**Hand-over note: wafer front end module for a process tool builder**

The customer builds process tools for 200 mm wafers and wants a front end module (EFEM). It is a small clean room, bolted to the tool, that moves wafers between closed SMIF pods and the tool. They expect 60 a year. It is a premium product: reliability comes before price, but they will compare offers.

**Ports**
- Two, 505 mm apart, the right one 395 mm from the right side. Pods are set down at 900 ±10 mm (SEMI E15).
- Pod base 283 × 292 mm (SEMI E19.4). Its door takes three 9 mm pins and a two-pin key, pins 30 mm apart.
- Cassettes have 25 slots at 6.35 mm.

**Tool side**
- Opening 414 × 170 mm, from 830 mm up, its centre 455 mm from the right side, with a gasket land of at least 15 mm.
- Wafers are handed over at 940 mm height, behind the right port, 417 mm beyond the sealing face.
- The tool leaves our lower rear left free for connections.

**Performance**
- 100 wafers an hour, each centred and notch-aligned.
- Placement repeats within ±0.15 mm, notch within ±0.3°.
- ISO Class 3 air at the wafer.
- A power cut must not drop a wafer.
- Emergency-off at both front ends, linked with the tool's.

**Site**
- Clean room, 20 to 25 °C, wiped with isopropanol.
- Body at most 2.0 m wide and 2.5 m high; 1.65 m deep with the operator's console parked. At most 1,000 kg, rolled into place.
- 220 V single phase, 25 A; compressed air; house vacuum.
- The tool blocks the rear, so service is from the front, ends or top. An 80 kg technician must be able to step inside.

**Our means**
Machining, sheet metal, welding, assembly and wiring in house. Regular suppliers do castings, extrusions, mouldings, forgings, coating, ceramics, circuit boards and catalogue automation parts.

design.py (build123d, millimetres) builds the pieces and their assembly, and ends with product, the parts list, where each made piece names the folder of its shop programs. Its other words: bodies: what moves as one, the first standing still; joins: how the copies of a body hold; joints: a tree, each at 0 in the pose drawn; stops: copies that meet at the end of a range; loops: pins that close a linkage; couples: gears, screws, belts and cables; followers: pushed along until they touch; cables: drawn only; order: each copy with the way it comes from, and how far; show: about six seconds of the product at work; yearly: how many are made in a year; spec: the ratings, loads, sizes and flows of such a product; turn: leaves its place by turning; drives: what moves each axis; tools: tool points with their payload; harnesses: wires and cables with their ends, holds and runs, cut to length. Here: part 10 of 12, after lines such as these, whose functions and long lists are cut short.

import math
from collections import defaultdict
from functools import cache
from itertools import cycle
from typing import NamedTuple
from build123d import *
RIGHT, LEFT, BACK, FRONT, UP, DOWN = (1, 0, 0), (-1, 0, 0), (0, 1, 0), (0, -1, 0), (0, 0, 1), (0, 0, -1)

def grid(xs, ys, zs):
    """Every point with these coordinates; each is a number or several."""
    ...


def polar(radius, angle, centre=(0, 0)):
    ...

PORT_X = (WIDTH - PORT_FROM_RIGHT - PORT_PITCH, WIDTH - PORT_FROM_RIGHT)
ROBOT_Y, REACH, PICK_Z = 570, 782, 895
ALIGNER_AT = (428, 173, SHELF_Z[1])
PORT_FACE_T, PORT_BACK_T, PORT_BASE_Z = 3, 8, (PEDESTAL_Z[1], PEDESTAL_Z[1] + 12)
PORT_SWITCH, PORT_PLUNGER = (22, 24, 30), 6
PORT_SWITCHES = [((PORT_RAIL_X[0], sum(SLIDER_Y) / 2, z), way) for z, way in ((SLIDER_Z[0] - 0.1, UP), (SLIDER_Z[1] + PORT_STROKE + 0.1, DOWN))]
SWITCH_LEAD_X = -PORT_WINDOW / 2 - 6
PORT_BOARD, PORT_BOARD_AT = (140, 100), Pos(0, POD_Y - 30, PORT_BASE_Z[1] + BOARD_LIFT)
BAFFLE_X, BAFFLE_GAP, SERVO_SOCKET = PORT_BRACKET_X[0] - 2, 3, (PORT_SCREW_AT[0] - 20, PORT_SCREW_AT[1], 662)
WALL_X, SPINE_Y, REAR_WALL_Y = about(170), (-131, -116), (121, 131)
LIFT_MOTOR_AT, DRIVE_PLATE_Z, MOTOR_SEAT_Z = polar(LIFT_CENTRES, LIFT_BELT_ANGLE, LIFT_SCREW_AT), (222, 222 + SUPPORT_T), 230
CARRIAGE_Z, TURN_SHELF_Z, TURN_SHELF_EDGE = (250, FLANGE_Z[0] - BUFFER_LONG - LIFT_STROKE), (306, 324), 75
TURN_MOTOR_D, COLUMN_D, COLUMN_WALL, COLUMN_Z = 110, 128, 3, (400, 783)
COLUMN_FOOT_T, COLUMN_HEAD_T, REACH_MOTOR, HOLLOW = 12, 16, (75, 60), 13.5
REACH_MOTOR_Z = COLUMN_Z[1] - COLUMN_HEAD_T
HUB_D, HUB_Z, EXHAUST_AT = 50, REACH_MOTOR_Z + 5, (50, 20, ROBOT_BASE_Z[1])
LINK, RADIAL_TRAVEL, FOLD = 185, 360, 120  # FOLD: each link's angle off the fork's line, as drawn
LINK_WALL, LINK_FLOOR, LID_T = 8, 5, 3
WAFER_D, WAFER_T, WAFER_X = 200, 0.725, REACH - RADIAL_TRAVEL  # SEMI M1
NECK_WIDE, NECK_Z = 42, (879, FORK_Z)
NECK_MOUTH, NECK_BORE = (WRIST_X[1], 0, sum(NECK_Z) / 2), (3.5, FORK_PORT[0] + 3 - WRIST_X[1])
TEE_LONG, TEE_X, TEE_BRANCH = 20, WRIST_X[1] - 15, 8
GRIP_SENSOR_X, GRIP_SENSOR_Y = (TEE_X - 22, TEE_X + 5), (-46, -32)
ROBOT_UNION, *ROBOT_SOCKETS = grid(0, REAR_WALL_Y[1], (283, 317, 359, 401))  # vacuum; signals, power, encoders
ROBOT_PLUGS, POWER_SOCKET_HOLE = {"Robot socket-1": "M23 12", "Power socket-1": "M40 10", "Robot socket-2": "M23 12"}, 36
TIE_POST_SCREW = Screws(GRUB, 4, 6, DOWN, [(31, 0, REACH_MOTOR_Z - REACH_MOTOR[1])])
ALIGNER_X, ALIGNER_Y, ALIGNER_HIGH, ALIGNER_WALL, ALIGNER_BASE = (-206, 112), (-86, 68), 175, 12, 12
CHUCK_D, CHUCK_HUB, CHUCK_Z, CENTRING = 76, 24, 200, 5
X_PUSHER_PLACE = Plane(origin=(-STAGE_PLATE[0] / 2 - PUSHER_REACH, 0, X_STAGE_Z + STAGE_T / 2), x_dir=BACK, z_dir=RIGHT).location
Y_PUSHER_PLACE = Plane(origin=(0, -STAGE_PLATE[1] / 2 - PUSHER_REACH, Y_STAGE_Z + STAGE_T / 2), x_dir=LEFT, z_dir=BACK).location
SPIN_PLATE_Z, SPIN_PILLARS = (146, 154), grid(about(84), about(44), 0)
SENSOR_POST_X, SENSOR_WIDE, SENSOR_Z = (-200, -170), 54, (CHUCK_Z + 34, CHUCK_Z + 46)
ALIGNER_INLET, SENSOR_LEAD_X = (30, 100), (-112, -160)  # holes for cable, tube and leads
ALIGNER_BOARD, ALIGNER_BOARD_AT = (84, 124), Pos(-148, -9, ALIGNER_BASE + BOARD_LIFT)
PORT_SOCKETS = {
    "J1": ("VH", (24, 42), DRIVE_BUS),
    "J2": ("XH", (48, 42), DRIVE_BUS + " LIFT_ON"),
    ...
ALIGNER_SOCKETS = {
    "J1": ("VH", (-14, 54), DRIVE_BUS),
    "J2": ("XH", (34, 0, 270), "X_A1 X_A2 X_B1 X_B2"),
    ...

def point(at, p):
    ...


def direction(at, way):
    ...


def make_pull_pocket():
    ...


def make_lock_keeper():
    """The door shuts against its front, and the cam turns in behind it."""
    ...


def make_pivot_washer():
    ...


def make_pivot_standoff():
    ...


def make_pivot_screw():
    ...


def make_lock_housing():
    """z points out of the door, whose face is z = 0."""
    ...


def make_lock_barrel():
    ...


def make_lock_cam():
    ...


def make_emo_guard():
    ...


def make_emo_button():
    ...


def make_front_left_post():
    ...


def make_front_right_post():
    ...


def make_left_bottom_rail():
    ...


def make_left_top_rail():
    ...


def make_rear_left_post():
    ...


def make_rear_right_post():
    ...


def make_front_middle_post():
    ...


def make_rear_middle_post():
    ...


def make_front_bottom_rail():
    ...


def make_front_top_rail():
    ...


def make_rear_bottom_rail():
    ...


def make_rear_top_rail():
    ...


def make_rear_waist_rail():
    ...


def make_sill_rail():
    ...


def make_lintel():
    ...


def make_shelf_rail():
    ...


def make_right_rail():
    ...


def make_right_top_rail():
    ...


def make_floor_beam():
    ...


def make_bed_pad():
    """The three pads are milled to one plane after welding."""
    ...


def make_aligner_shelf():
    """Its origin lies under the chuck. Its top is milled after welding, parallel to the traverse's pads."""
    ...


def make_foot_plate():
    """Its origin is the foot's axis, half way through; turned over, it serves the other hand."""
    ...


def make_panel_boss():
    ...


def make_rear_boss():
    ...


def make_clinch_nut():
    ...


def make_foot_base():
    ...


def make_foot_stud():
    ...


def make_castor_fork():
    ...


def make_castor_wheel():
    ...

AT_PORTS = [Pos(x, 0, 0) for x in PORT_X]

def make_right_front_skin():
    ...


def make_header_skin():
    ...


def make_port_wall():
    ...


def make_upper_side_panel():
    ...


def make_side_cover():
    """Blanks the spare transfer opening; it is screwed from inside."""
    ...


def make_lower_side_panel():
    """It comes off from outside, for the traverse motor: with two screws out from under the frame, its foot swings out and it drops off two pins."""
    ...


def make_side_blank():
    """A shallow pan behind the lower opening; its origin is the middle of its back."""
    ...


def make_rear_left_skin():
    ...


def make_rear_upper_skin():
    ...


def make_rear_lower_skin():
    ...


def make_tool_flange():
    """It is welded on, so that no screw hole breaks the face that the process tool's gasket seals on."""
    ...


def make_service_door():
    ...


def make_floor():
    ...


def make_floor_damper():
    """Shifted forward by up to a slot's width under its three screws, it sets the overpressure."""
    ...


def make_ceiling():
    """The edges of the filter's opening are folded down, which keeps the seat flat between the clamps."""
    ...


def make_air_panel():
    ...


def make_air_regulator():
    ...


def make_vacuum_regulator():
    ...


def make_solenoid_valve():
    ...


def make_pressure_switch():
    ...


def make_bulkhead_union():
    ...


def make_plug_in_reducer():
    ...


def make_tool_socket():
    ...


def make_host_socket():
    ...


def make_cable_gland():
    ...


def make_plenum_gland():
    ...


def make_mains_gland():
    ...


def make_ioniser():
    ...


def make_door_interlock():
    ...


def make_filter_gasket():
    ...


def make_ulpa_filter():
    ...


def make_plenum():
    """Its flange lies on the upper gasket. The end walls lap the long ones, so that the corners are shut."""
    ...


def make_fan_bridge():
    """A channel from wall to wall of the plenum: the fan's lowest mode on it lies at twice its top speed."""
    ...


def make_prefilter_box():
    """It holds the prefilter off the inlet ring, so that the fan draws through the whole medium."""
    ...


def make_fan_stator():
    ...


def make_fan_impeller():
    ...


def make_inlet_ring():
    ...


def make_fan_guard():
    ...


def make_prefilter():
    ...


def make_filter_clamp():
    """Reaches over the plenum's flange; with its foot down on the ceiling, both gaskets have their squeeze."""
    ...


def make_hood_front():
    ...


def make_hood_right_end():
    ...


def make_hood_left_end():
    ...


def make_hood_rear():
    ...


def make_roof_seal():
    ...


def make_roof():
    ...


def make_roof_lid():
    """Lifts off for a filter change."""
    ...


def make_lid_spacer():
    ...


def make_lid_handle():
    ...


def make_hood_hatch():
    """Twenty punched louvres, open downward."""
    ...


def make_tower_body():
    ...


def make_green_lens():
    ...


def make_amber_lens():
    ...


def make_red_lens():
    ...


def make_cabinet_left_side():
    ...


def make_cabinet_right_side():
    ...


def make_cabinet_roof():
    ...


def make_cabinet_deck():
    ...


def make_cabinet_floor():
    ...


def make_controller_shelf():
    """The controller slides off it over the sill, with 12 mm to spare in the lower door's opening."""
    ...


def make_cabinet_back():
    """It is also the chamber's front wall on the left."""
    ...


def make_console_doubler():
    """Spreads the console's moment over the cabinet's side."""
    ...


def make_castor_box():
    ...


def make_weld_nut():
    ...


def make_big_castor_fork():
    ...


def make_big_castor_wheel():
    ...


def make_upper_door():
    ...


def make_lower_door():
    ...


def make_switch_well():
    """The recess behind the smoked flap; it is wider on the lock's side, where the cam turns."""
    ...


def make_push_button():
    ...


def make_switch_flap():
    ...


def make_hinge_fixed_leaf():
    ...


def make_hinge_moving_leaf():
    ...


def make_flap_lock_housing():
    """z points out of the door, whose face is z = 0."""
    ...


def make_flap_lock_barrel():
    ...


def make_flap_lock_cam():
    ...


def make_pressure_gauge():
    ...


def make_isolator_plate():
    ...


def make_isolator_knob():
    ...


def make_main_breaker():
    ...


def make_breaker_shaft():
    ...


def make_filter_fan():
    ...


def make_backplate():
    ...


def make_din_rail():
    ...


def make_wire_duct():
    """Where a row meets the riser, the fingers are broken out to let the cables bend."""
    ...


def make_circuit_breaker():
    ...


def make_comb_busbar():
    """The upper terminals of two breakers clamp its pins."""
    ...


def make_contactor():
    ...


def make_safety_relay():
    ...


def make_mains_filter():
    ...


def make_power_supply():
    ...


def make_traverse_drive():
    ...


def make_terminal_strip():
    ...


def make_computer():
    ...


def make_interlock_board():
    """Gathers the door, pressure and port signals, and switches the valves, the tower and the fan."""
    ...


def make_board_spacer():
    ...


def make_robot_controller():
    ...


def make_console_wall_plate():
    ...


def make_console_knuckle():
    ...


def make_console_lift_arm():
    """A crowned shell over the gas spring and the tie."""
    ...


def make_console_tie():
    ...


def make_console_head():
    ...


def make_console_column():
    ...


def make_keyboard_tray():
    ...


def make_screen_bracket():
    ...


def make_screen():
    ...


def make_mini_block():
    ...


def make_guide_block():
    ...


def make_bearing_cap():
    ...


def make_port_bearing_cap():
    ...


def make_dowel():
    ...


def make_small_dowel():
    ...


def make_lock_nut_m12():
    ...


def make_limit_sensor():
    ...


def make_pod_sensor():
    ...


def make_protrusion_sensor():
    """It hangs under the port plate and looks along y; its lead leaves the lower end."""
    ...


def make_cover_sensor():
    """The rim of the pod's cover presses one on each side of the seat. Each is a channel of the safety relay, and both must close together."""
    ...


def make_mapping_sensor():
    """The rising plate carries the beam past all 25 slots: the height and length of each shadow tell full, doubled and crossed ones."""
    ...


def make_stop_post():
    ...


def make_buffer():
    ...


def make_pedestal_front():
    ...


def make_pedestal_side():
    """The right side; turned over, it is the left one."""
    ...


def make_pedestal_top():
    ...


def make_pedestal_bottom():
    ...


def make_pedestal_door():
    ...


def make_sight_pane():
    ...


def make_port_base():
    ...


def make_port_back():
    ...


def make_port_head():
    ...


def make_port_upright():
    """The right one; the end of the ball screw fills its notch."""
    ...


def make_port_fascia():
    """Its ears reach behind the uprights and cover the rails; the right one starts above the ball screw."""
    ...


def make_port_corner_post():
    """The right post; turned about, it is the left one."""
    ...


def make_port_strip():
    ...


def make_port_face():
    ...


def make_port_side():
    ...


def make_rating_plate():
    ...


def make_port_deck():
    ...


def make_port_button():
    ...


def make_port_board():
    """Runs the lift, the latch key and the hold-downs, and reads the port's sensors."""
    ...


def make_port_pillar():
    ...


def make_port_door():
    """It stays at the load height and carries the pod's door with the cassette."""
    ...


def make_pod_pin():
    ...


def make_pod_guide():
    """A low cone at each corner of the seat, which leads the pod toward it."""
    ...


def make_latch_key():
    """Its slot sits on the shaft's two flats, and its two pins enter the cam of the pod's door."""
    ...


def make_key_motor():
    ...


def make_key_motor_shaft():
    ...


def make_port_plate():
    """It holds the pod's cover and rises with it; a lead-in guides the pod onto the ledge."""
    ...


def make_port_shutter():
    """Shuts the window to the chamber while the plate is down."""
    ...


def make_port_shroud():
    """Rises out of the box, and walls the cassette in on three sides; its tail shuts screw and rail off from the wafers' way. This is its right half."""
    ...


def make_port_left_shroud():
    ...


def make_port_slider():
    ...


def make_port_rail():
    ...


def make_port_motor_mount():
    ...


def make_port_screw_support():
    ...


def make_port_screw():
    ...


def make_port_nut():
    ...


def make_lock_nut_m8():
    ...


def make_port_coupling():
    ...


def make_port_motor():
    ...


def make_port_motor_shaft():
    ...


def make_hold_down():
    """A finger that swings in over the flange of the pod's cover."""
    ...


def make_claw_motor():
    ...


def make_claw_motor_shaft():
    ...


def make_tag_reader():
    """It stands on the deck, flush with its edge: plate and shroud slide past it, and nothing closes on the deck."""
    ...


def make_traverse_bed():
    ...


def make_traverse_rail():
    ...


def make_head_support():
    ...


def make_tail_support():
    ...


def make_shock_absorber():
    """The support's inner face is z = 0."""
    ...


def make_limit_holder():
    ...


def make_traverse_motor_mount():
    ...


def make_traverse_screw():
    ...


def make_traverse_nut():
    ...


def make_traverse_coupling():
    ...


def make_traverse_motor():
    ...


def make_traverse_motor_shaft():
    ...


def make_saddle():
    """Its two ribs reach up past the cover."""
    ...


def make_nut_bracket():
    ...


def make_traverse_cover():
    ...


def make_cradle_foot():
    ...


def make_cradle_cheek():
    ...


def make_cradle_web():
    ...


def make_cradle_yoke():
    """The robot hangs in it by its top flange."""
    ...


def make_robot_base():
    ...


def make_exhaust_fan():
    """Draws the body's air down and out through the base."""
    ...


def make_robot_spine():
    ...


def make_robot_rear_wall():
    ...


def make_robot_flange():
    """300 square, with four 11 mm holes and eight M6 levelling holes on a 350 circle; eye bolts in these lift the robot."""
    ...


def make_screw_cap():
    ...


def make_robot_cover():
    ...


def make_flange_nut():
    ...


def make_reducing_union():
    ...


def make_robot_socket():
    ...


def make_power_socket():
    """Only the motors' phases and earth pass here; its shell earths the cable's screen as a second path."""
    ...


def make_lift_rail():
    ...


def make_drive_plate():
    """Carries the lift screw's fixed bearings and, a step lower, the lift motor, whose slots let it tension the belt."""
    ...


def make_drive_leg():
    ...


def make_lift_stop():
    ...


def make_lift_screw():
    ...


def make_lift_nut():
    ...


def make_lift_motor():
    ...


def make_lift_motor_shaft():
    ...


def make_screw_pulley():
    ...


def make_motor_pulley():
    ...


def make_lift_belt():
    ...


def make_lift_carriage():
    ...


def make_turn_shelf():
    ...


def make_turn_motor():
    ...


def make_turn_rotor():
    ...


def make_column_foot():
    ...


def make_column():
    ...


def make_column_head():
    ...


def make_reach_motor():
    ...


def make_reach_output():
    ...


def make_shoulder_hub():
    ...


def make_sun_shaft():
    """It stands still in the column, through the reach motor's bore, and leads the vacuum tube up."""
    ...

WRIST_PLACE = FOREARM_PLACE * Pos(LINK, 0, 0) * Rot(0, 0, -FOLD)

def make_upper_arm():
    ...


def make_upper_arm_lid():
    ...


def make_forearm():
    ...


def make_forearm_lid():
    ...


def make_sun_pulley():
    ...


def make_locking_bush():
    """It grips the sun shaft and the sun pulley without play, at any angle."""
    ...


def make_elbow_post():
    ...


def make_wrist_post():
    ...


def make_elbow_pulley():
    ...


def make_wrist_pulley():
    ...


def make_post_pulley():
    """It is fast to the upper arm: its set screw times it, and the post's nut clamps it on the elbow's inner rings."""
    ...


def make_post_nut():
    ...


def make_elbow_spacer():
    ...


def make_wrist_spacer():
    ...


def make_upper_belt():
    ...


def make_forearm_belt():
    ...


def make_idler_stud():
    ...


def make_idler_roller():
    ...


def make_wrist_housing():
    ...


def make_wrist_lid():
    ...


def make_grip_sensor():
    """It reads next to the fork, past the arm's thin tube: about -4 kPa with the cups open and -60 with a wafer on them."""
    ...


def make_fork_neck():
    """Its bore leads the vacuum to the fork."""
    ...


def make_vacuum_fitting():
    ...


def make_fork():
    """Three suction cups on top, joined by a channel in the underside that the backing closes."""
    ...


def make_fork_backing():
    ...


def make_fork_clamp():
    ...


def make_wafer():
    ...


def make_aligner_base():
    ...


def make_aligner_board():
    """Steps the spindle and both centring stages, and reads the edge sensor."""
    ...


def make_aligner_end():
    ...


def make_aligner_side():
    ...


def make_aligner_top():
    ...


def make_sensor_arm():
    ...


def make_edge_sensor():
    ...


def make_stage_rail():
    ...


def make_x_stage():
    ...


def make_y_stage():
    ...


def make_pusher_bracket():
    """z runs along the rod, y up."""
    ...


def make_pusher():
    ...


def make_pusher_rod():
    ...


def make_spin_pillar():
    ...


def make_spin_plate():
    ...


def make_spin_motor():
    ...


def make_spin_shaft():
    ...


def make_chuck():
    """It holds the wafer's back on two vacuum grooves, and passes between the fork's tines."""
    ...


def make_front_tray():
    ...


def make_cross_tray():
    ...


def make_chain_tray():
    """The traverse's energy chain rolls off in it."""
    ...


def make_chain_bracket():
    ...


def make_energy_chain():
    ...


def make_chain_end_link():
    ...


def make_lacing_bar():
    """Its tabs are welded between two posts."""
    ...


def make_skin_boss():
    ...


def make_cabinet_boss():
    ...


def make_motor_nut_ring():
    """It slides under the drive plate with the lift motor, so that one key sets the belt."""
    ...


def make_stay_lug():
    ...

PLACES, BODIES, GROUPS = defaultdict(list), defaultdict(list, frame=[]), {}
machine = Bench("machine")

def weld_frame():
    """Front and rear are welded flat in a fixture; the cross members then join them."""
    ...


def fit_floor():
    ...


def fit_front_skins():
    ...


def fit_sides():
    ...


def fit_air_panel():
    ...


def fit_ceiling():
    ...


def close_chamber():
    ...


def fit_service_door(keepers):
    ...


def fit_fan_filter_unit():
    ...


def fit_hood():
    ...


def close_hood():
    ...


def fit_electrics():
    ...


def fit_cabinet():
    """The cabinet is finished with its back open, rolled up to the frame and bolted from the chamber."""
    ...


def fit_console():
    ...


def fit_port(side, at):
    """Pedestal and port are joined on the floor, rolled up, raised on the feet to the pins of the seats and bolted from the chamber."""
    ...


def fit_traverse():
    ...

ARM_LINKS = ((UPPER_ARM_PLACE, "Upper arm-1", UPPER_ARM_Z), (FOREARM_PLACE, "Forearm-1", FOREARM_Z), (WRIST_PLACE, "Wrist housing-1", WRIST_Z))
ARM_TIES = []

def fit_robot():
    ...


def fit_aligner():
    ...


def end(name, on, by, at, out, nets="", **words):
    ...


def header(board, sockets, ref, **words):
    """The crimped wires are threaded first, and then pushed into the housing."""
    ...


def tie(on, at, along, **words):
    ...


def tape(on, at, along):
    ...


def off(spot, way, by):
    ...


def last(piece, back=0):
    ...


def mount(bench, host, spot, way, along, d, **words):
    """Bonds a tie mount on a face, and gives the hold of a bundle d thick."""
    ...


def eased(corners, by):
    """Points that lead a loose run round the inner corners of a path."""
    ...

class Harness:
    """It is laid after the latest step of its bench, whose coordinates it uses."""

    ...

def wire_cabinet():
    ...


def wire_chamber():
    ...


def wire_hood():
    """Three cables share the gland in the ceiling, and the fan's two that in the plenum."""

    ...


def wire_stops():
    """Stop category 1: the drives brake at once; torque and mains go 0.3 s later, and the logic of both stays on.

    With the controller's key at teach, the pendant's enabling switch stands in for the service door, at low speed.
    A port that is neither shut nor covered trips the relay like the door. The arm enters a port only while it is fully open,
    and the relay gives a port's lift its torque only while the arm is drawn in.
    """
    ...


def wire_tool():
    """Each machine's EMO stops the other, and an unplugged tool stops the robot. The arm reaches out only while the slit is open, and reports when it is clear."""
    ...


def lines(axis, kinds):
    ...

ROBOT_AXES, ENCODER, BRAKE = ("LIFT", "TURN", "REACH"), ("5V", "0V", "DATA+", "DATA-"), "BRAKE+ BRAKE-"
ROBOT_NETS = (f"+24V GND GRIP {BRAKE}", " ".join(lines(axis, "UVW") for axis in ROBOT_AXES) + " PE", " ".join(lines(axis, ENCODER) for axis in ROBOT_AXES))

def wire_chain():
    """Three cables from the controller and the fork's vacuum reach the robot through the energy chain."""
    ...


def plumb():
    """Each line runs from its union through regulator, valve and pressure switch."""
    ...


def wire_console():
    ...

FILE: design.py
def wire_port_switches(port, side):
    """Their cables run down the port's back, and in under the shroud's baffle; they are laid before the uprights hide them."""
    loom, wall, floor = Harness(f"{side.capitalize()} port switches", port), -PORT_BACK_T - 2.5, PORT_BASE_Z[1] + 3
    plug, above = header(last("Port board"), PORT_SOCKETS, "J8"), point(PORT_BOARD_AT, (*PORT_SOCKETS["J8"][1][:2], 40))
    low, *rise = (tape(last("Port back"), (SWITCH_LEAD_X, wall - by, level), UP) for level, by in ((720, 1), (870, 0), (1010, 0), (1140, 0), (1280, 0)))
    base = tape(last("Port base"), (-110, -150, floor), BACK)
    loom.run(plug, above, (-110, *above[1:]), (-110, -210, floor), base, (-110, SERVO_SOCKET[1] - 4, floor + 8), (SWITCH_LEAD_X - 8, SERVO_SOCKET[1], floor + 12),
             (SWITCH_LEAD_X, wall - 1, floor + 40), low)
    shut, opened = (end(name, last("Port switch", 1 - k), "lead", off((x, -PORT_BACK_T - PORT_SWITCH[1] / 2, z), way, -PORT_PLUNGER - PORT_SWITCH[2]), off((0, 0, 0), way, -1))
                    for k, (name, ((x, _, z), way)) in enumerate(zip(("shut", "open"), PORT_SWITCHES)))
    loom.run(low, off(low["at"], UP, 20), off(shut.words["at"], DOWN, 25), shut).cable("4x0.14 cable", 3.7, "TEST1 SHUT1 TEST2 SHUT2", 0.01, plug, shut)
    loom.run(low, *rise, off(rise[-1]["at"], (0.3, 0, 1), 45), off(opened.words["at"], UP, 40), opened)
    loom.cable("2x0.14 cable", 3.2, "TEST1 OPEN", 0.01, plug._replace(nets="- - - - TEST1 OPEN"), opened)


def wire_aligner(aligner):
    """The leads of the motors on the stages arch up, which gives them their 10 mm of travel."""
    x_lead, y_lead, spin = point(X_PUSHER_PLACE, (0, 14, -20)), point(Y_PUSHER_PLACE, (14, 0, -16)), (-21, 0, SPIN_PLATE_Z[0] - 30)
    lower, upper = (SENSOR_LEAD_X[0], 0, ALIGNER_HIGH), (-WAFER_D / 2 - 20, 0, SENSOR_Z[0] - 6)
    for name, ref, high, way, copy, at, out in (
            ("X pusher", "J2", 42, [off(x_lead, UP, 21)], "Pusher-1", x_lead, UP),
            ("Y pusher", "J3", 55, [175, (-70, y_lead[1], 80)], "Pusher-2", y_lead, LEFT),
            ("Spin motor", "J4", 105, [210, off(spin, LEFT, 40)], "Spin motor-1", spin, LEFT),
            ("Edge receiver", "J6", 105, [off(lower, DOWN, 30)], "Edge sensor-1", lower, DOWN),
            ("Edge emitter", "J5", 105, grid(SENSOR_LEAD_X[1], 0, (ALIGNER_HIGH - 30, upper[2])), "Edge sensor-2", upper, LEFT)):
        _, place, nets = ALIGNER_SOCKETS[ref]
        Harness(name, aligner).run(header("Aligner board-1", ALIGNER_SOCKETS, ref), point(ALIGNER_BOARD_AT, (*place[:2], high)), *way,
                                   end("unit", copy, "lead", at, out), cover="sleeve").wires("AWG26 PTFE flex", nets, 0.5)

def wire_robot(robot):
    """From the sockets through a standing loop to the lift, and on through the hollow axes of column, shoulder, elbow and wrist."""
    shelf, under, motor = robot.on(body="lift"), TURN_SHELF_Z[0], REACH_MOTOR_Z - REACH_MOTOR[1]
    foot, hub, fixed = (mount(robot, "Robot rear wall-1", (WALL_X[1] - 9, REAR_WALL_Y[0], z), FRONT, UP, d) for z, d in ((340, 3), (440, 8), (490, 13)))
    across_wall = mount(robot, "Robot rear wall-1", (0, REAR_WALL_Y[0], 490), FRONT, LEFT, 6)
    moving = mount(shelf, "Turn shelf-1", (TURN_SHELF_EDGE, -8, sum(TURN_SHELF_Z) / 2), RIGHT, UP, 13)
    below = mount(shelf, "Turn shelf-1", (30, 30, under), DOWN, (*polar(1, 45), 0), 6)
    fan_tie = mount(robot, "Robot rear wall-1", (WALL_X[1] - 9, REAR_WALL_Y[0], 250), FRONT, UP, 2)
    loom, post = Harness("Robot", robot), tie("Tie post-1", (TIE_POST_SCREW.points[0][0] - 7, 0, motor - 50), UP)
    signals, power, encoders = sockets = [end(name, socket, "solder", off(ROBOT_SOCKETS[k], FRONT, 14), FRONT, ROBOT_NETS[k], row=RIGHT, pitch=1.4)
                                          for k, (name, socket) in enumerate(zip(("signals", "power", "encoders"), ROBOT_PLUGS))]
    union = end("vacuum", "Reducing union-1", "fitting", off(ROBOT_UNION, FRONT, 16), FRONT)
    for source, hold, bend in ((union, foot, 10), (signals, foot, 0), (power, hub, 0), (encoders, hub, 20)):
        (_, y, z), x = off(source.words["at"], FRONT, 16 + bend), hub["at"][0]
        loom.run(source, (0, y, z), (x, hold["at"][1] - bend, z), hold, bend=bend)
    loom.run(foot, hub, bend=10)
    fan = end("fan", "Exhaust fan-1", "lead", off(EXHAUST_AT, (0, 4, 1), 10), BACK)
    ports = (("lead", (*LIFT_MOTOR_AT, MOTOR_SEAT_Z + 130), UP), ("lead", (*polar(TURN_MOTOR_D / 2, -30), under + 40), (*polar(1, -30), 0)),
             ("Micro-Fit 2x4", (8, 31, motor), DOWN))
    lift, turn, reach = units = [end(axis.lower(), f"{axis.capitalize()} motor-1", *port, f"{lines(axis, 'UVW')} PE {lines(axis, ENCODER)} {BRAKE}")
                                 for axis, port in zip(ROBOT_AXES, ports)]
    reach.words["row"] = RIGHT
    x, y, z = off(hub["at"], UP, 50)
    loom.run(hub, (x, y, z - 30), *grid(x + 16, y - 8, (z - 30, 275)), off(fan_tie["at"], UP, 15), fan_tie,
             off(fan_tie["at"], DOWN, 20), off(fan.words["at"], BACK, 30), fan, cover="twisted")
    loom.run(hub, (x, y, z), across_wall, (-50, y, z), (*LIFT_MOTOR_AT, z - 40), lift, bend=30, cover="sleeve")
    loom.run(hub, fixed, bend=20)
    loom.run(fixed, 380, *((*hold["at"][:2], 560) for hold in (fixed, moving)), moving, bend=50, cover="conduit 10")
    low = (*moving["at"][:2], under - 55)
    loom.run(moving, low, (70, 70, under - 45), off(below["at"], below["along"], 30), below, bend=25)
    loom.run(moving, low, *grid(95, -62, (low[2], under + 40)), turn, bend=25, cover="sleeve")
    loom.run(below, 420, *eased([below["at"], (0, 0, below["at"][2]), (0, 0, 500)], 22), (0, 0, 420), (0, 0, 500), post, cover="braid")
    loom.run(post, 63, reach)

    # In each link the bundle passes over the pulley at its root, and into the foot of the post at its end
    hold, corners = post, [off(post["at"], UP, 14), (0, 0, motor - 18)]
    for (at, _, zs), ahead, free in zip(ARM_LINKS, ARM_TIES, (290, 262, 190)):
        top = zs[1] - LID_T - 3.5
        corners += [point(at, (0, 0, top)), (*off(ahead["at"], ahead["along"], -45)[:2], top), off(ahead["at"], ahead["along"], -20)]
        loom.run(hold, free, *corners, ahead, bend=8)
        hold, corners = ahead, [point(at, (x, 0, zs[0] + LINK_FLOOR + 2.5)) for x in (LINK - 35, LINK)]
    cups = end("fork", "Vacuum fitting-1", "fitting", point(WRIST_PLACE, off(NECK_MOUTH, LEFT, TEE_LONG)), direction(WRIST_PLACE, LEFT))
    grip = end("grip", "Grip sensor-1", "JST GH 3", point(WRIST_PLACE, (GRIP_SENSOR_X[0], sum(GRIP_SENSOR_Y) / 2, NECK_MOUTH[2])), direction(WRIST_PLACE, LEFT),
               row=UP, fitted_in_place=True)
    onward = off(hold["at"], hold["along"], 20)
    loom.run(hold, onward, *(point(WRIST_PLACE, (x, y, NECK_MOUTH[2])) for x, y in ((76, 40), (50, 24), (50, 0))), cups, bend=10).hose(2, union, cups)
    loom.run(hold, onward, *(point(WRIST_PLACE, (x, y, NECK_Z[0])) for x, y in ((76, 40), (40, 20), (25, sum(GRIP_SENSOR_Y) / 2))), grip)

    loom.wires("AWG28 PTFE flex", "+24V GND GRIP", 0.05, signals, grip)
    loom.wires("AWG28 PTFE flex", "+24V GND", 0.1, signals, fan)
    loom.wires("AWG24 PTFE flex 600 V", BRAKE, 0.3, signals, lift)
    for axis, unit, earth in zip(ROBOT_AXES, units, (power, power, turn)):
        loom.wires("AWG24 PTFE flex 600 V", lines(axis, "UVW"), 1.6, power, unit)
        loom.wires("AWG24 PTFE flex 600 V", "PE", 0, earth, unit)
        loom.cable("4x0.08 screened robot cable", 3.2, lines(axis, ENCODER), 0.2, encoders, unit)
    Harness("Grip sensor tube", robot.on(WRIST_PLACE)).run(
        end("tee", "Vacuum fitting-1", "fitting", (TEE_X, -TEE_BRANCH, NECK_MOUTH[2]), FRONT),
        end("sensor", "Grip sensor-1", "fitting", (TEE_X, GRIP_SENSOR_Y[1], NECK_MOUTH[2]), BACK), bend=10).hose(2)


service_keepers = weld_frame()
fit_floor()
fit_front_skins()
fit_electrics()
fit_cabinet()
for port_side, port_place in zip(("left", "right"), AT_PORTS):
    fit_port(port_side, port_place)
fit_traverse()
fit_robot()
fit_aligner()
fit_air_panel()
fit_service_door(service_keepers)
fit_sides()
fit_ceiling()
fit_fan_filter_unit()
fit_hood()
wire_cabinet()
wire_chamber()
wire_hood()
wire_chain()
plumb()
wire_stops()
wire_tool()
close_hood()
close_chamber()
fit_console()
wire_console()

TO_ALIGNER = (ALIGNER_AT[0] - PORT_X[0], ALIGNER_AT[1] - ROBOT_Y)
ALIGNER_TURN = round(math.degrees(math.atan2(TO_ALIGNER[1], TO_ALIGNER[0])) + 270, 2)
ALIGNER_LIFT = ALIGNER_AT[2] + CHUCK_Z - PICK_Z + 1

if __name__ == "__main__":
    assembly = Compound(children=[
        *[at * make_pull_pocket() for at in PLACES["Pull pocket"]],  # Pull pocket
        *[at * make_lock_keeper() for at in PLACES["Lock keeper"]],  # Lock keeper
        *[at * make_pivot_washer() for at in PLACES["Pivot washer"]],  # Pivot washer
        *[at * make_pivot_standoff() for at in PLACES["Pivot standoff"]],  # Pivot standoff
        *[at * make_pivot_screw() for at in PLACES["Pivot screw"]],  # Pivot screw
        *[at * make_lock_housing() for at in PLACES["Lock housing"]],  # Lock housing
        *[at * make_lock_barrel() for at in PLACES["Lock barrel"]],  # Lock barrel
        *[at * make_lock_cam() for at in PLACES["Lock cam"]],  # Lock cam
        *[at * make_emo_guard() for at in PLACES["EMO guard"]],  # EMO guard
        *[at * make_emo_button() for at in PLACES["EMO button"]],  # EMO button
        *[at * make_front_left_post() for at in PLACES["Front left post"]],  # Front left post
        *[at * make_front_right_post() for at in PLACES["Front right post"]],  # Front right post
        *[at * make_left_bottom_rail() for at in PLACES["Left bottom rail"]],  # Left bottom rail
        *[at * make_left_top_rail() for at in PLACES["Left top rail"]],  # Left top rail
        *[at * make_rear_left_post() for at in PLACES["Rear left post"]],  # Rear left post
        *[at * make_rear_right_post() for at in PLACES["Rear right post"]],  # Rear right post
        *[at * make_front_middle_post() for at in PLACES["Front middle post"]],  # Front middle post
        *[at * make_rear_middle_post() for at in PLACES["Rear middle post"]],  # Rear middle post
        *[at * make_front_bottom_rail() for at in PLACES["Front bottom rail"]],  # Front bottom rail
        *[at * make_front_top_rail() for at in PLACES["Front top rail"]],  # Front top rail
        *[at * make_rear_bottom_rail() for at in PLACES["Rear bottom rail"]],  # Rear bottom rail
        *[at * make_rear_top_rail() for at in PLACES["Rear top rail"]],  # Rear top rail
        *[at * make_rear_waist_rail() for at in PLACES["Rear waist rail"]],  # Rear waist rail
        *[at * make_sill_rail() for at in PLACES["Sill rail"]],  # Sill rail
        *[at * make_lintel() for at in PLACES["Lintel"]],  # Lintel
        *[at * make_shelf_rail() for at in PLACES["Shelf rail"]],  # Shelf rail
        *[at * make_right_rail() for at in PLACES["Right rail"]],  # Right rail
        *[at * make_right_top_rail() for at in PLACES["Right top rail"]],  # Right top rail
        *[at * make_floor_beam() for at in PLACES["Floor beam"]],  # Floor beam
        *[at * make_bed_pad() for at in PLACES["Bed pad"]],  # Bed pad
        *[at * make_aligner_shelf() for at in PLACES["Aligner shelf"]],  # Aligner shelf
        *[at * make_foot_plate() for at in PLACES["Foot plate"]],  # Foot plate
        *[at * make_panel_boss() for at in PLACES["Panel boss"]],  # Panel boss
        *[at * make_skin_boss() for at in PLACES["Skin boss"]],  # Skin boss
        *[at * make_cabinet_boss() for at in PLACES["Cabinet boss"]],  # Cabinet boss
        *[at * make_motor_nut_ring() for at in PLACES["Motor nut ring"]],  # Motor nut ring
        *[at * make_stay_lug() for at in PLACES["Stay lug"]],  # Stay lug
        *[at * make_rear_boss() for at in PLACES["Rear boss"]],  # Rear boss
        *[at * make_clinch_nut() for at in PLACES["Clinch nut"]],  # Clinch nut
        *[at * make_foot_base() for at in PLACES["Foot base"]],  # Foot base
        *[at * make_foot_stud() for at in PLACES["Foot stud"]],  # Foot stud
        *[at * make_castor_fork() for at in PLACES["Castor fork"]],  # Castor fork
        *[at * make_castor_wheel() for at in PLACES["Castor wheel"]],  # Castor wheel
        *[at * make_right_front_skin() for at in PLACES["Right front skin"]],  # Right front skin
        *[at * make_header_skin() for at in PLACES["Header skin"]],  # Header skin
        *[at * make_port_wall() for at in PLACES["Port wall"]],  # Port wall
        *[at * make_upper_side_panel() for at in PLACES["Upper side panel"]],  # Upper side panel
        *[at * make_side_cover() for at in PLACES["Side cover"]],  # Side cover
        *[at * make_lower_side_panel() for at in PLACES["Lower side panel"]],  # Lower side panel
        *[at * make_side_blank() for at in PLACES["Side blank"]],  # Side blank
        *[at * make_rear_left_skin() for at in PLACES["Rear left skin"]],  # Rear left skin
        *[at * make_rear_upper_skin() for at in PLACES["Rear upper skin"]],  # Rear upper skin
        *[at * make_rear_lower_skin() for at in PLACES["Rear lower skin"]],  # Rear lower skin
        *[at * make_tool_flange() for at in PLACES["Tool flange"]],  # Tool flange
        *[at * make_service_door() for at in PLACES["Service door"]],  # Service door
        *[at * make_floor() for at in PLACES["Floor"]],  # Floor
        *[at * make_floor_damper() for at in PLACES["Floor damper"]],  # Floor damper
        *[at * make_ceiling() for at in PLACES["Ceiling"]],  # Ceiling
        *[at * make_air_panel() for at in PLACES["Air panel"]],  # Air panel
        *[at * make_air_regulator() for at in PLACES["Air regulator"]],  # Air regulator
        *[at * make_vacuum_regulator() for at in PLACES["Vacuum regulator"]],  # Vacuum regulator
        *[at * make_solenoid_valve() for at in PLACES["Solenoid valve"]],  # Solenoid valve
        *[at * make_pressure_switch() for at in PLACES["Pressure switch"]],  # Pressure switch
        *[at * make_bulkhead_union() for at in PLACES["Bulkhead union"]],  # Bulkhead union
        *[at * make_plug_in_reducer() for at in PLACES["Plug-in reducer"]],  # Plug-in reducer
        *[at * make_tool_socket() for at in PLACES["Tool socket"]],  # Tool socket
        *[at * make_host_socket() for at in PLACES["Host socket"]],  # Host socket
        *[at * make_cable_gland() for at in PLACES["Cable gland"]],  # Cable gland
        *[at * make_plenum_gland() for at in PLACES["Plenum gland"]],  # Plenum gland
        *[at * make_mains_gland() for at in PLACES["Mains gland"]],  # Mains gland
        *[at * make_ioniser() for at in PLACES["Ioniser"]],  # Ioniser
        *[at * make_door_interlock() for at in PLACES["Door interlock"]],  # Door interlock
        *[at * make_filter_gasket() for at in PLACES["Filter gasket"]],  # Filter gasket
        *[at * make_ulpa_filter() for at in PLACES["ULPA filter"]],  # ULPA filter
        *[at * make_plenum() for at in PLACES["Plenum"]],  # Plenum
        *[at * make_fan_bridge() for at in PLACES["Fan bridge"]],  # Fan bridge
        *[at * make_prefilter_box() for at in PLACES["Prefilter box"]],  # Prefilter box
        *[at * make_fan_stator() for at in PLACES["Fan stator"]],  # Fan stator
        *[at * make_fan_impeller() for at in PLACES["Fan impeller"]],  # Fan impeller
        *[at * make_inlet_ring() for at in PLACES["Inlet ring"]],  # Inlet ring
        *[at * make_fan_guard() for at in PLACES["Fan guard"]],  # Fan guard
        *[at * make_prefilter() for at in PLACES["Prefilter"]],  # Prefilter
        *[at * make_filter_clamp() for at in PLACES["Filter clamp"]],  # Filter clamp
        *[at * make_hood_front() for at in PLACES["Hood front"]],  # Hood front
        *[at * make_hood_right_end() for at in PLACES["Hood right end"]],  # Hood right end
        *[at * make_hood_left_end() for at in PLACES["Hood left end"]],  # Hood left end
        *[at * make_hood_rear() for at in PLACES["Hood rear"]],  # Hood rear
        *[at * make_roof_seal() for at in PLACES["Roof seal"]],  # Roof seal
        *[at * make_roof() for at in PLACES["Roof"]],  # Roof
        *[at * make_roof_lid() for at in PLACES["Roof lid"]],  # Roof lid
        *[at * make_lid_spacer() for at in PLACES["Lid spacer"]],  # Lid spacer
        *[at * make_lid_handle() for at in PLACES["Lid handle"]],  # Lid handle
        *[at * make_hood_hatch() for at in PLACES["Hood hatch"]],  # Hood hatch
        *[at * make_tower_body() for at in PLACES["Tower body"]],  # Tower body
        *[at * make_green_lens() for at in PLACES["Green lens"]],  # Green lens
        *[at * make_amber_lens() for at in PLACES["Amber lens"]],  # Amber lens
        *[at * make_red_lens() for at in PLACES["Red lens"]],  # Red lens
        *[at * make_cabinet_left_side() for at in PLACES["Cabinet left side"]],  # Cabinet left side
        *[at * make_cabinet_right_side() for at in PLACES["Cabinet right side"]],  # Cabinet right side
        *[at * make_cabinet_roof() for at in PLACES["Cabinet roof"]],  # Cabinet roof
        *[at * make_cabinet_deck() for at in PLACES["Cabinet deck"]],  # Cabinet deck
        *[at * make_cabinet_floor() for at in PLACES["Cabinet floor"]],  # Cabinet floor
        *[at * make_controller_shelf() for at in PLACES["Controller shelf"]],  # Controller shelf
        *[at * make_cabinet_back() for at in PLACES["Cabinet back"]],  # Cabinet back
        *[at * make_console_doubler() for at in PLACES["Console doubler"]],  # Console doubler
        *[at * make_castor_box() for at in PLACES["Castor box"]],  # Castor box
        *[at * make_weld_nut() for at in PLACES["Weld nut"]],  # Weld nut
        *[at * make_big_castor_fork() for at in PLACES["Big castor fork"]],  # Big castor fork
        *[at * make_big_castor_wheel() for at in PLACES["Big castor wheel"]],  # Big castor wheel
        *[at * make_upper_door() for at in PLACES["Upper door"]],  # Upper door
        *[at * make_lower_door() for at in PLACES["Lower door"]],  # Lower door
        *[at * make_switch_well() for at in PLACES["Switch well"]],  # Switch well
        *[at * make_push_button() for at in PLACES["Push button"]],  # Push button
        *[at * make_switch_flap() for at in PLACES["Switch flap"]],  # Switch flap
        *[at * make_hinge_fixed_leaf() for at in PLACES["Hinge fixed leaf"]],  # Hinge fixed leaf
        *[at * make_hinge_moving_leaf() for at in PLACES["Hinge moving leaf"]],  # Hinge moving leaf
        *[at * make_flap_lock_housing() for at in PLACES["Flap lock housing"]],  # Flap lock housing
        *[at * make_flap_lock_barrel() for at in PLACES["Flap lock barrel"]],  # Flap lock barrel
        *[at * make_flap_lock_cam() for at in PLACES["Flap lock cam"]],  # Flap lock cam
        *[at * make_pressure_gauge() for at in PLACES["Pressure gauge"]],  # Pressure gauge
        *[at * make_isolator_plate() for at in PLACES["Isolator plate"]],  # Isolator plate
        *[at * make_isolator_knob() for at in PLACES["Isolator knob"]],  # Isolator knob
        *[at * make_main_breaker() for at in PLACES["Main breaker"]],  # Main breaker
        *[at * make_breaker_shaft() for at in PLACES["Breaker shaft"]],  # Breaker shaft
        *[at * make_filter_fan() for at in PLACES["Filter fan"]],  # Filter fan
        *[at * make_backplate() for at in PLACES["Backplate"]],  # Backplate
        *[at * make_din_rail() for at in PLACES["DIN rail"]],  # DIN rail
        *[at * make_wire_duct() for at in PLACES["Wire duct"]],  # Wire duct
        *[at * make_circuit_breaker() for at in PLACES["Circuit breaker"]],  # Circuit breaker
        *[at * make_comb_busbar() for at in PLACES["Comb busbar"]],  # Comb busbar
        *[at * make_contactor() for at in PLACES["Contactor"]],  # Contactor
        *[at * make_safety_relay() for at in PLACES["Safety relay"]],  # Safety relay
        *[at * make_mains_filter() for at in PLACES["Mains filter"]],  # Mains filter
        *[at * make_power_supply() for at in PLACES["Power supply"]],  # Power supply
        *[at * make_traverse_drive() for at in PLACES["Traverse drive"]],  # Traverse drive
        *[at * make_terminal_strip() for at in PLACES["Terminal strip"]],  # Terminal strip
        *[at * make_computer() for at in PLACES["Computer"]],  # Computer
        *[at * make_interlock_board() for at in PLACES["Interlock board"]],  # Interlock board
        *[at * make_board_spacer() for at in PLACES["Board spacer"]],  # Board spacer
        *[at * make_robot_controller() for at in PLACES["Robot controller"]],  # Robot controller
        *[at * make_console_wall_plate() for at in PLACES["Console wall plate"]],  # Console wall plate
        *[at * make_console_knuckle() for at in PLACES["Console knuckle"]],  # Console knuckle
        *[at * make_console_lift_arm() for at in PLACES["Console lift arm"]],  # Console lift arm
        *[at * make_console_tie() for at in PLACES["Console tie"]],  # Console tie
        *[at * make_console_head() for at in PLACES["Console head"]],  # Console head
        *[at * make_console_column() for at in PLACES["Console column"]],  # Console column
        *[at * make_keyboard_tray() for at in PLACES["Keyboard tray"]],  # Keyboard tray
        *[at * make_screen_bracket() for at in PLACES["Screen bracket"]],  # Screen bracket
        *[at * make_screen() for at in PLACES["Screen"]],  # Screen
        *[at * make_mini_block() for at in PLACES["Mini block"]],  # Mini block
        *[at * make_guide_block() for at in PLACES["Guide block"]],  # Guide block
        *[at * make_lock_nut_m12() for at in PLACES["Lock nut M12"]],  # Lock nut M12
        *[at * make_bearing_cap() for at in PLACES["Bearing cap"]],  # Bearing cap
        *[at * make_port_bearing_cap() for at in PLACES["Port bearing cap"]],  # Port bearing cap
        *[at * make_dowel() for at in PLACES["Dowel"]],  # Dowel
        *[at * make_small_dowel() for at in PLACES["Small dowel"]],  # Small dowel
        *[at * make_limit_sensor() for at in PLACES["Limit sensor"]],  # Limit sensor
        *[at * make_pod_sensor() for at in PLACES["Pod sensor"]],  # Pod sensor
        *[at * make_protrusion_sensor() for at in PLACES["Protrusion sensor"]],  # Protrusion sensor
        *[at * make_cover_sensor() for at in PLACES["Cover sensor"]],  # Cover sensor
        *[at * make_stop_post() for at in PLACES["Stop post"]],  # Stop post
        *[at * make_buffer() for at in PLACES["Buffer"]],  # Buffer
        *[at * make_pedestal_front() for at in PLACES["Pedestal front"]],  # Pedestal front
        *[at * make_pedestal_side() for at in PLACES["Pedestal side"]],  # Pedestal side
        *[at * make_pedestal_top() for at in PLACES["Pedestal top"]],  # Pedestal top
        *[at * make_pedestal_bottom() for at in PLACES["Pedestal bottom"]],  # Pedestal bottom
        *[at * make_pedestal_door() for at in PLACES["Pedestal door"]],  # Pedestal door
        *[at * make_sight_pane() for at in PLACES["Sight pane"]],  # Sight pane
        *[at * make_port_base() for at in PLACES["Port base"]],  # Port base
        *[at * make_port_back() for at in PLACES["Port back"]],  # Port back
        *[at * make_port_head() for at in PLACES["Port head"]],  # Port head
        *[at * make_port_upright() for at in PLACES["Port upright"]],  # Port upright
        *[at * make_port_fascia() for at in PLACES["Port fascia"]],  # Port fascia
        *[at * make_port_corner_post() for at in PLACES["Port corner post"]],  # Port corner post
        *[at * make_port_strip() for at in PLACES["Port strip"]],  # Port strip
        *[at * make_port_face() for at in PLACES["Port face"]],  # Port face
        *[at * make_port_side() for at in PLACES["Port side"]],  # Port side
        *[at * make_rating_plate() for at in PLACES["Rating plate"]],  # Rating plate
        *[at * make_port_deck() for at in PLACES["Port deck"]],  # Port deck
        *[at * make_port_button() for at in PLACES["Port button"]],  # Port button
        *[at * make_port_board() for at in PLACES["Port board"]],  # Port board
        *[at * make_port_pillar() for at in PLACES["Port pillar"]],  # Port pillar
        *[at * make_port_door() for at in PLACES["Port door"]],  # Port door
        *[at * make_pod_pin() for at in PLACES["Pod pin"]],  # Pod pin
        *[at * make_pod_guide() for at in PLACES["Pod guide"]],  # Pod guide
        *[at * make_latch_key() for at in PLACES["Latch key"]],  # Latch key
        *[at * make_key_motor() for at in PLACES["Key motor"]],  # Key motor
        *[at * make_key_motor_shaft() for at in PLACES["Key motor shaft"]],  # Key motor shaft
        *[at * make_port_plate() for at in PLACES["Port plate"]],  # Port plate
        *[at * make_port_shutter() for at in PLACES["Port shutter"]],  # Port shutter
        *[at * make_port_shroud() for at in PLACES["Port shroud"]],  # Port shroud
        *[at * make_port_left_shroud() for at in PLACES["Port left shroud"]],  # Port left shroud
        *[at * make_port_slider() for at in PLACES["Port slider"]],  # Port slider
        *[at * make_port_rail() for at in PLACES["Port rail"]],  # Port rail
        *[at * make_port_motor_mount() for at in PLACES["Port motor mount"]],  # Port motor mount
        *[at * make_port_screw_support() for at in PLACES["Port screw support"]],  # Port screw support
        *[at * make_port_screw() for at in PLACES["Port screw"]],  # Port screw
        *[at * make_port_nut() for at in PLACES["Port nut"]],  # Port nut
        *[at * make_lock_nut_m8() for at in PLACES["Lock nut M8"]],  # Lock nut M8
        *[at * make_port_coupling() for at in PLACES["Port coupling"]],  # Port coupling
        *[at * make_port_motor() for at in PLACES["Port motor"]],  # Port motor
        *[at * make_port_motor_shaft() for at in PLACES["Port motor shaft"]],  # Port motor shaft
        *[at * make_hold_down() for at in PLACES["Hold-down"]],  # Hold-down
        *[at * make_claw_motor() for at in PLACES["Claw motor"]],  # Claw motor
        *[at * make_claw_motor_shaft() for at in PLACES["Claw motor shaft"]],  # Claw motor shaft
        *[at * make_tag_reader() for at in PLACES["Tag reader"]],  # Tag reader
        *[at * make_traverse_bed() for at in PLACES["Traverse bed"]],  # Traverse bed
        *[at * make_traverse_rail() for at in PLACES["Traverse rail"]],  # Traverse rail
        *[at * make_head_support() for at in PLACES["Head support"]],  # Head support
        *[at * make_tail_support() for at in PLACES["Tail support"]],  # Tail support
        *[at * make_shock_absorber() for at in PLACES["Shock absorber"]],  # Shock absorber
        *[at * make_limit_holder() for at in PLACES["Limit holder"]],  # Limit holder
        *[at * make_traverse_motor_mount() for at in PLACES["Traverse motor mount"]],  # Traverse motor mount
        *[at * make_traverse_screw() for at in PLACES["Traverse screw"]],  # Traverse screw
        *[at * make_traverse_nut() for at in PLACES["Traverse nut"]],  # Traverse nut
        *[at * make_traverse_coupling() for at in PLACES["Traverse coupling"]],  # Traverse coupling
        *[at * make_traverse_motor() for at in PLACES["Traverse motor"]],  # Traverse motor
        *[at * make_traverse_motor_shaft() for at in PLACES["Traverse motor shaft"]],  # Traverse motor shaft
        *[at * make_saddle() for at in PLACES["Saddle"]],  # Saddle
        *[at * make_nut_bracket() for at in PLACES["Nut bracket"]],  # Nut bracket
        *[at * make_traverse_cover() for at in PLACES["Traverse cover"]],  # Traverse cover
        *[at * make_cradle_foot() for at in PLACES["Cradle foot"]],  # Cradle foot
        *[at * make_cradle_cheek() for at in PLACES["Cradle cheek"]],  # Cradle cheek
        *[at * make_cradle_web() for at in PLACES["Cradle web"]],  # Cradle web
        *[at * make_cradle_yoke() for at in PLACES["Cradle yoke"]],  # Cradle yoke
        *[at * make_robot_base() for at in PLACES["Robot base"]],  # Robot base
        *[at * make_exhaust_fan() for at in PLACES["Exhaust fan"]],  # Exhaust fan
        *[at * make_robot_spine() for at in PLACES["Robot spine"]],  # Robot spine
        *[at * make_robot_rear_wall() for at in PLACES["Robot rear wall"]],  # Robot rear wall
        *[at * make_robot_flange() for at in PLACES["Robot flange"]],  # Robot flange
        *[at * make_screw_cap() for at in PLACES["Screw cap"]],  # Screw cap
        *[at * make_robot_cover() for at in PLACES["Robot cover"]],  # Robot cover
        *[at * make_flange_nut() for at in PLACES["Flange nut"]],  # Flange nut
        *[at * make_reducing_union() for at in PLACES["Reducing union"]],  # Reducing union
        *[at * make_robot_socket() for at in PLACES["Robot socket"]],  # Robot socket
        *[at * make_power_socket() for at in PLACES["Power socket"]],  # Power socket
        *[at * make_lift_rail() for at in PLACES["Lift rail"]],  # Lift rail
        *[at * make_drive_plate() for at in PLACES["Drive plate"]],  # Drive plate
        *[at * make_drive_leg() for at in PLACES["Drive leg"]],  # Drive leg
        *[at * make_lift_stop() for at in PLACES["Lift stop"]],  # Lift stop
        *[at * make_lift_screw() for at in PLACES["Lift screw"]],  # Lift screw
        *[at * make_lift_nut() for at in PLACES["Lift nut"]],  # Lift nut
        *[at * make_lift_motor() for at in PLACES["Lift motor"]],  # Lift motor
        *[at * make_lift_motor_shaft() for at in PLACES["Lift motor shaft"]],  # Lift motor shaft
        *[at * make_screw_pulley() for at in PLACES["Screw pulley"]],  # Screw pulley
        *[at * make_motor_pulley() for at in PLACES["Motor pulley"]],  # Motor pulley
        *[at * make_lift_belt() for at in PLACES["Lift belt"]],  # Lift belt
        *[at * make_lift_carriage() for at in PLACES["Lift carriage"]],  # Lift carriage
        *[at * make_turn_shelf() for at in PLACES["Turn shelf"]],  # Turn shelf
        *[at * make_turn_motor() for at in PLACES["Turn motor"]],  # Turn motor
        *[at * make_turn_rotor() for at in PLACES["Turn rotor"]],  # Turn rotor
        *[at * make_column_foot() for at in PLACES["Column foot"]],  # Column foot
        *[at * make_column() for at in PLACES["Column"]],  # Column
        *[at * make_column_head() for at in PLACES["Column head"]],  # Column head
        *[at * make_reach_motor() for at in PLACES["Reach motor"]],  # Reach motor
        *[at * make_reach_output() for at in PLACES["Reach output"]],  # Reach output
        *[at * make_shoulder_hub() for at in PLACES["Shoulder hub"]],  # Shoulder hub
        *[at * make_sun_shaft() for at in PLACES["Sun shaft"]],  # Sun shaft
        *[at * make_upper_arm() for at in PLACES["Upper arm"]],  # Upper arm
        *[at * make_upper_arm_lid() for at in PLACES["Upper arm lid"]],  # Upper arm lid
        *[at * make_forearm() for at in PLACES["Forearm"]],  # Forearm
        *[at * make_forearm_lid() for at in PLACES["Forearm lid"]],  # Forearm lid
        *[at * make_sun_pulley() for at in PLACES["Sun pulley"]],  # Sun pulley
        *[at * make_elbow_post() for at in PLACES["Elbow post"]],  # Elbow post

        *[at * make_wrist_post() for at in PLACES["Wrist post"]],  # Wrist post
        *[at * make_elbow_pulley() for at in PLACES["Elbow pulley"]],  # Elbow pulley
        *[at * make_wrist_pulley() for at in PLACES["Wrist pulley"]],  # Wrist pulley
        *[at * make_post_pulley() for at in PLACES["Post pulley"]],  # Post pulley
        *[at * make_post_nut() for at in PLACES["Post nut"]],  # Post nut
        *[at * make_elbow_spacer() for at in PLACES["Elbow spacer"]],  # Elbow spacer
        *[at * make_wrist_spacer() for at in PLACES["Wrist spacer"]],  # Wrist spacer
        *[at * make_locking_bush() for at in PLACES["Locking bush"]],  # Locking bush
        *[at * make_upper_belt() for at in PLACES["Upper belt"]],  # Upper belt
        *[at * make_forearm_belt() for at in PLACES["Forearm belt"]],  # Forearm belt
        *[at * make_idler_stud() for at in PLACES["Idler stud"]],  # Idler stud
        *[at * make_idler_roller() for at in PLACES["Idler roller"]],  # Idler roller
        *[at * make_wrist_housing() for at in PLACES["Wrist housing"]],  # Wrist housing
        *[at * make_wrist_lid() for at in PLACES["Wrist lid"]],  # Wrist lid
        *[at * make_mapping_sensor() for at in PLACES["Mapping sensor"]],  # Mapping sensor
        *[at * make_fork_neck() for at in PLACES["Fork neck"]],  # Fork neck
        *[at * make_vacuum_fitting() for at in PLACES["Vacuum fitting"]],  # Vacuum fitting
        *[at * make_grip_sensor() for at in PLACES["Grip sensor"]],  # Grip sensor
        *[at * make_fork() for at in PLACES["Fork"]],  # Fork
        *[at * make_fork_backing() for at in PLACES["Fork backing"]],  # Fork backing
        *[at * make_fork_clamp() for at in PLACES["Fork clamp"]],  # Fork clamp
        *[at * make_wafer() for at in PLACES["Wafer"]],  # Wafer
        *[at * make_aligner_base() for at in PLACES["Aligner base"]],  # Aligner base
        *[at * make_aligner_board() for at in PLACES["Aligner board"]],  # Aligner board
        *[at * make_aligner_end() for at in PLACES["Aligner end"]],  # Aligner end
        *[at * make_aligner_side() for at in PLACES["Aligner side"]],  # Aligner side
        *[at * make_aligner_top() for at in PLACES["Aligner top"]],  # Aligner top
        *[at * make_sensor_arm() for at in PLACES["Sensor arm"]],  # Sensor arm
        *[at * make_edge_sensor() for at in PLACES["Edge sensor"]],  # Edge sensor
        *[at * make_stage_rail() for at in PLACES["Stage rail"]],  # Stage rail
        *[at * make_x_stage() for at in PLACES["X stage"]],  # X stage
        *[at * make_y_stage() for at in PLACES["Y stage"]],  # Y stage
        *[at * make_pusher_bracket() for at in PLACES["Pusher bracket"]],  # Pusher bracket
        *[at * make_pusher() for at in PLACES["Pusher"]],  # Pusher
        *[at * make_pusher_rod() for at in PLACES["Pusher rod"]],  # Pusher rod
        *[at * make_spin_pillar() for at in PLACES["Spin pillar"]],  # Spin pillar
        *[at * make_spin_plate() for at in PLACES["Spin plate"]],  # Spin plate
        *[at * make_spin_motor() for at in PLACES["Spin motor"]],  # Spin motor
        *[at * make_spin_shaft() for at in PLACES["Spin shaft"]],  # Spin shaft
        *[at * make_chuck() for at in PLACES["Chuck"]],  # Chuck
        *[at * make_front_tray() for at in PLACES["Front tray"]],  # Front tray
        *[at * make_cross_tray() for at in PLACES["Cross tray"]],  # Cross tray
        *[at * make_chain_tray() for at in PLACES["Chain tray"]],  # Chain tray
        *[at * make_chain_bracket() for at in PLACES["Chain bracket"]],  # Chain bracket
        *[at * make_energy_chain() for at in PLACES["Energy chain"]],  # Energy chain
        *[at * make_chain_end_link() for at in PLACES["Chain end link"]],  # Chain end link
        *[at * make_lacing_bar() for at in PLACES["Lacing bar"]],  # Lacing bar
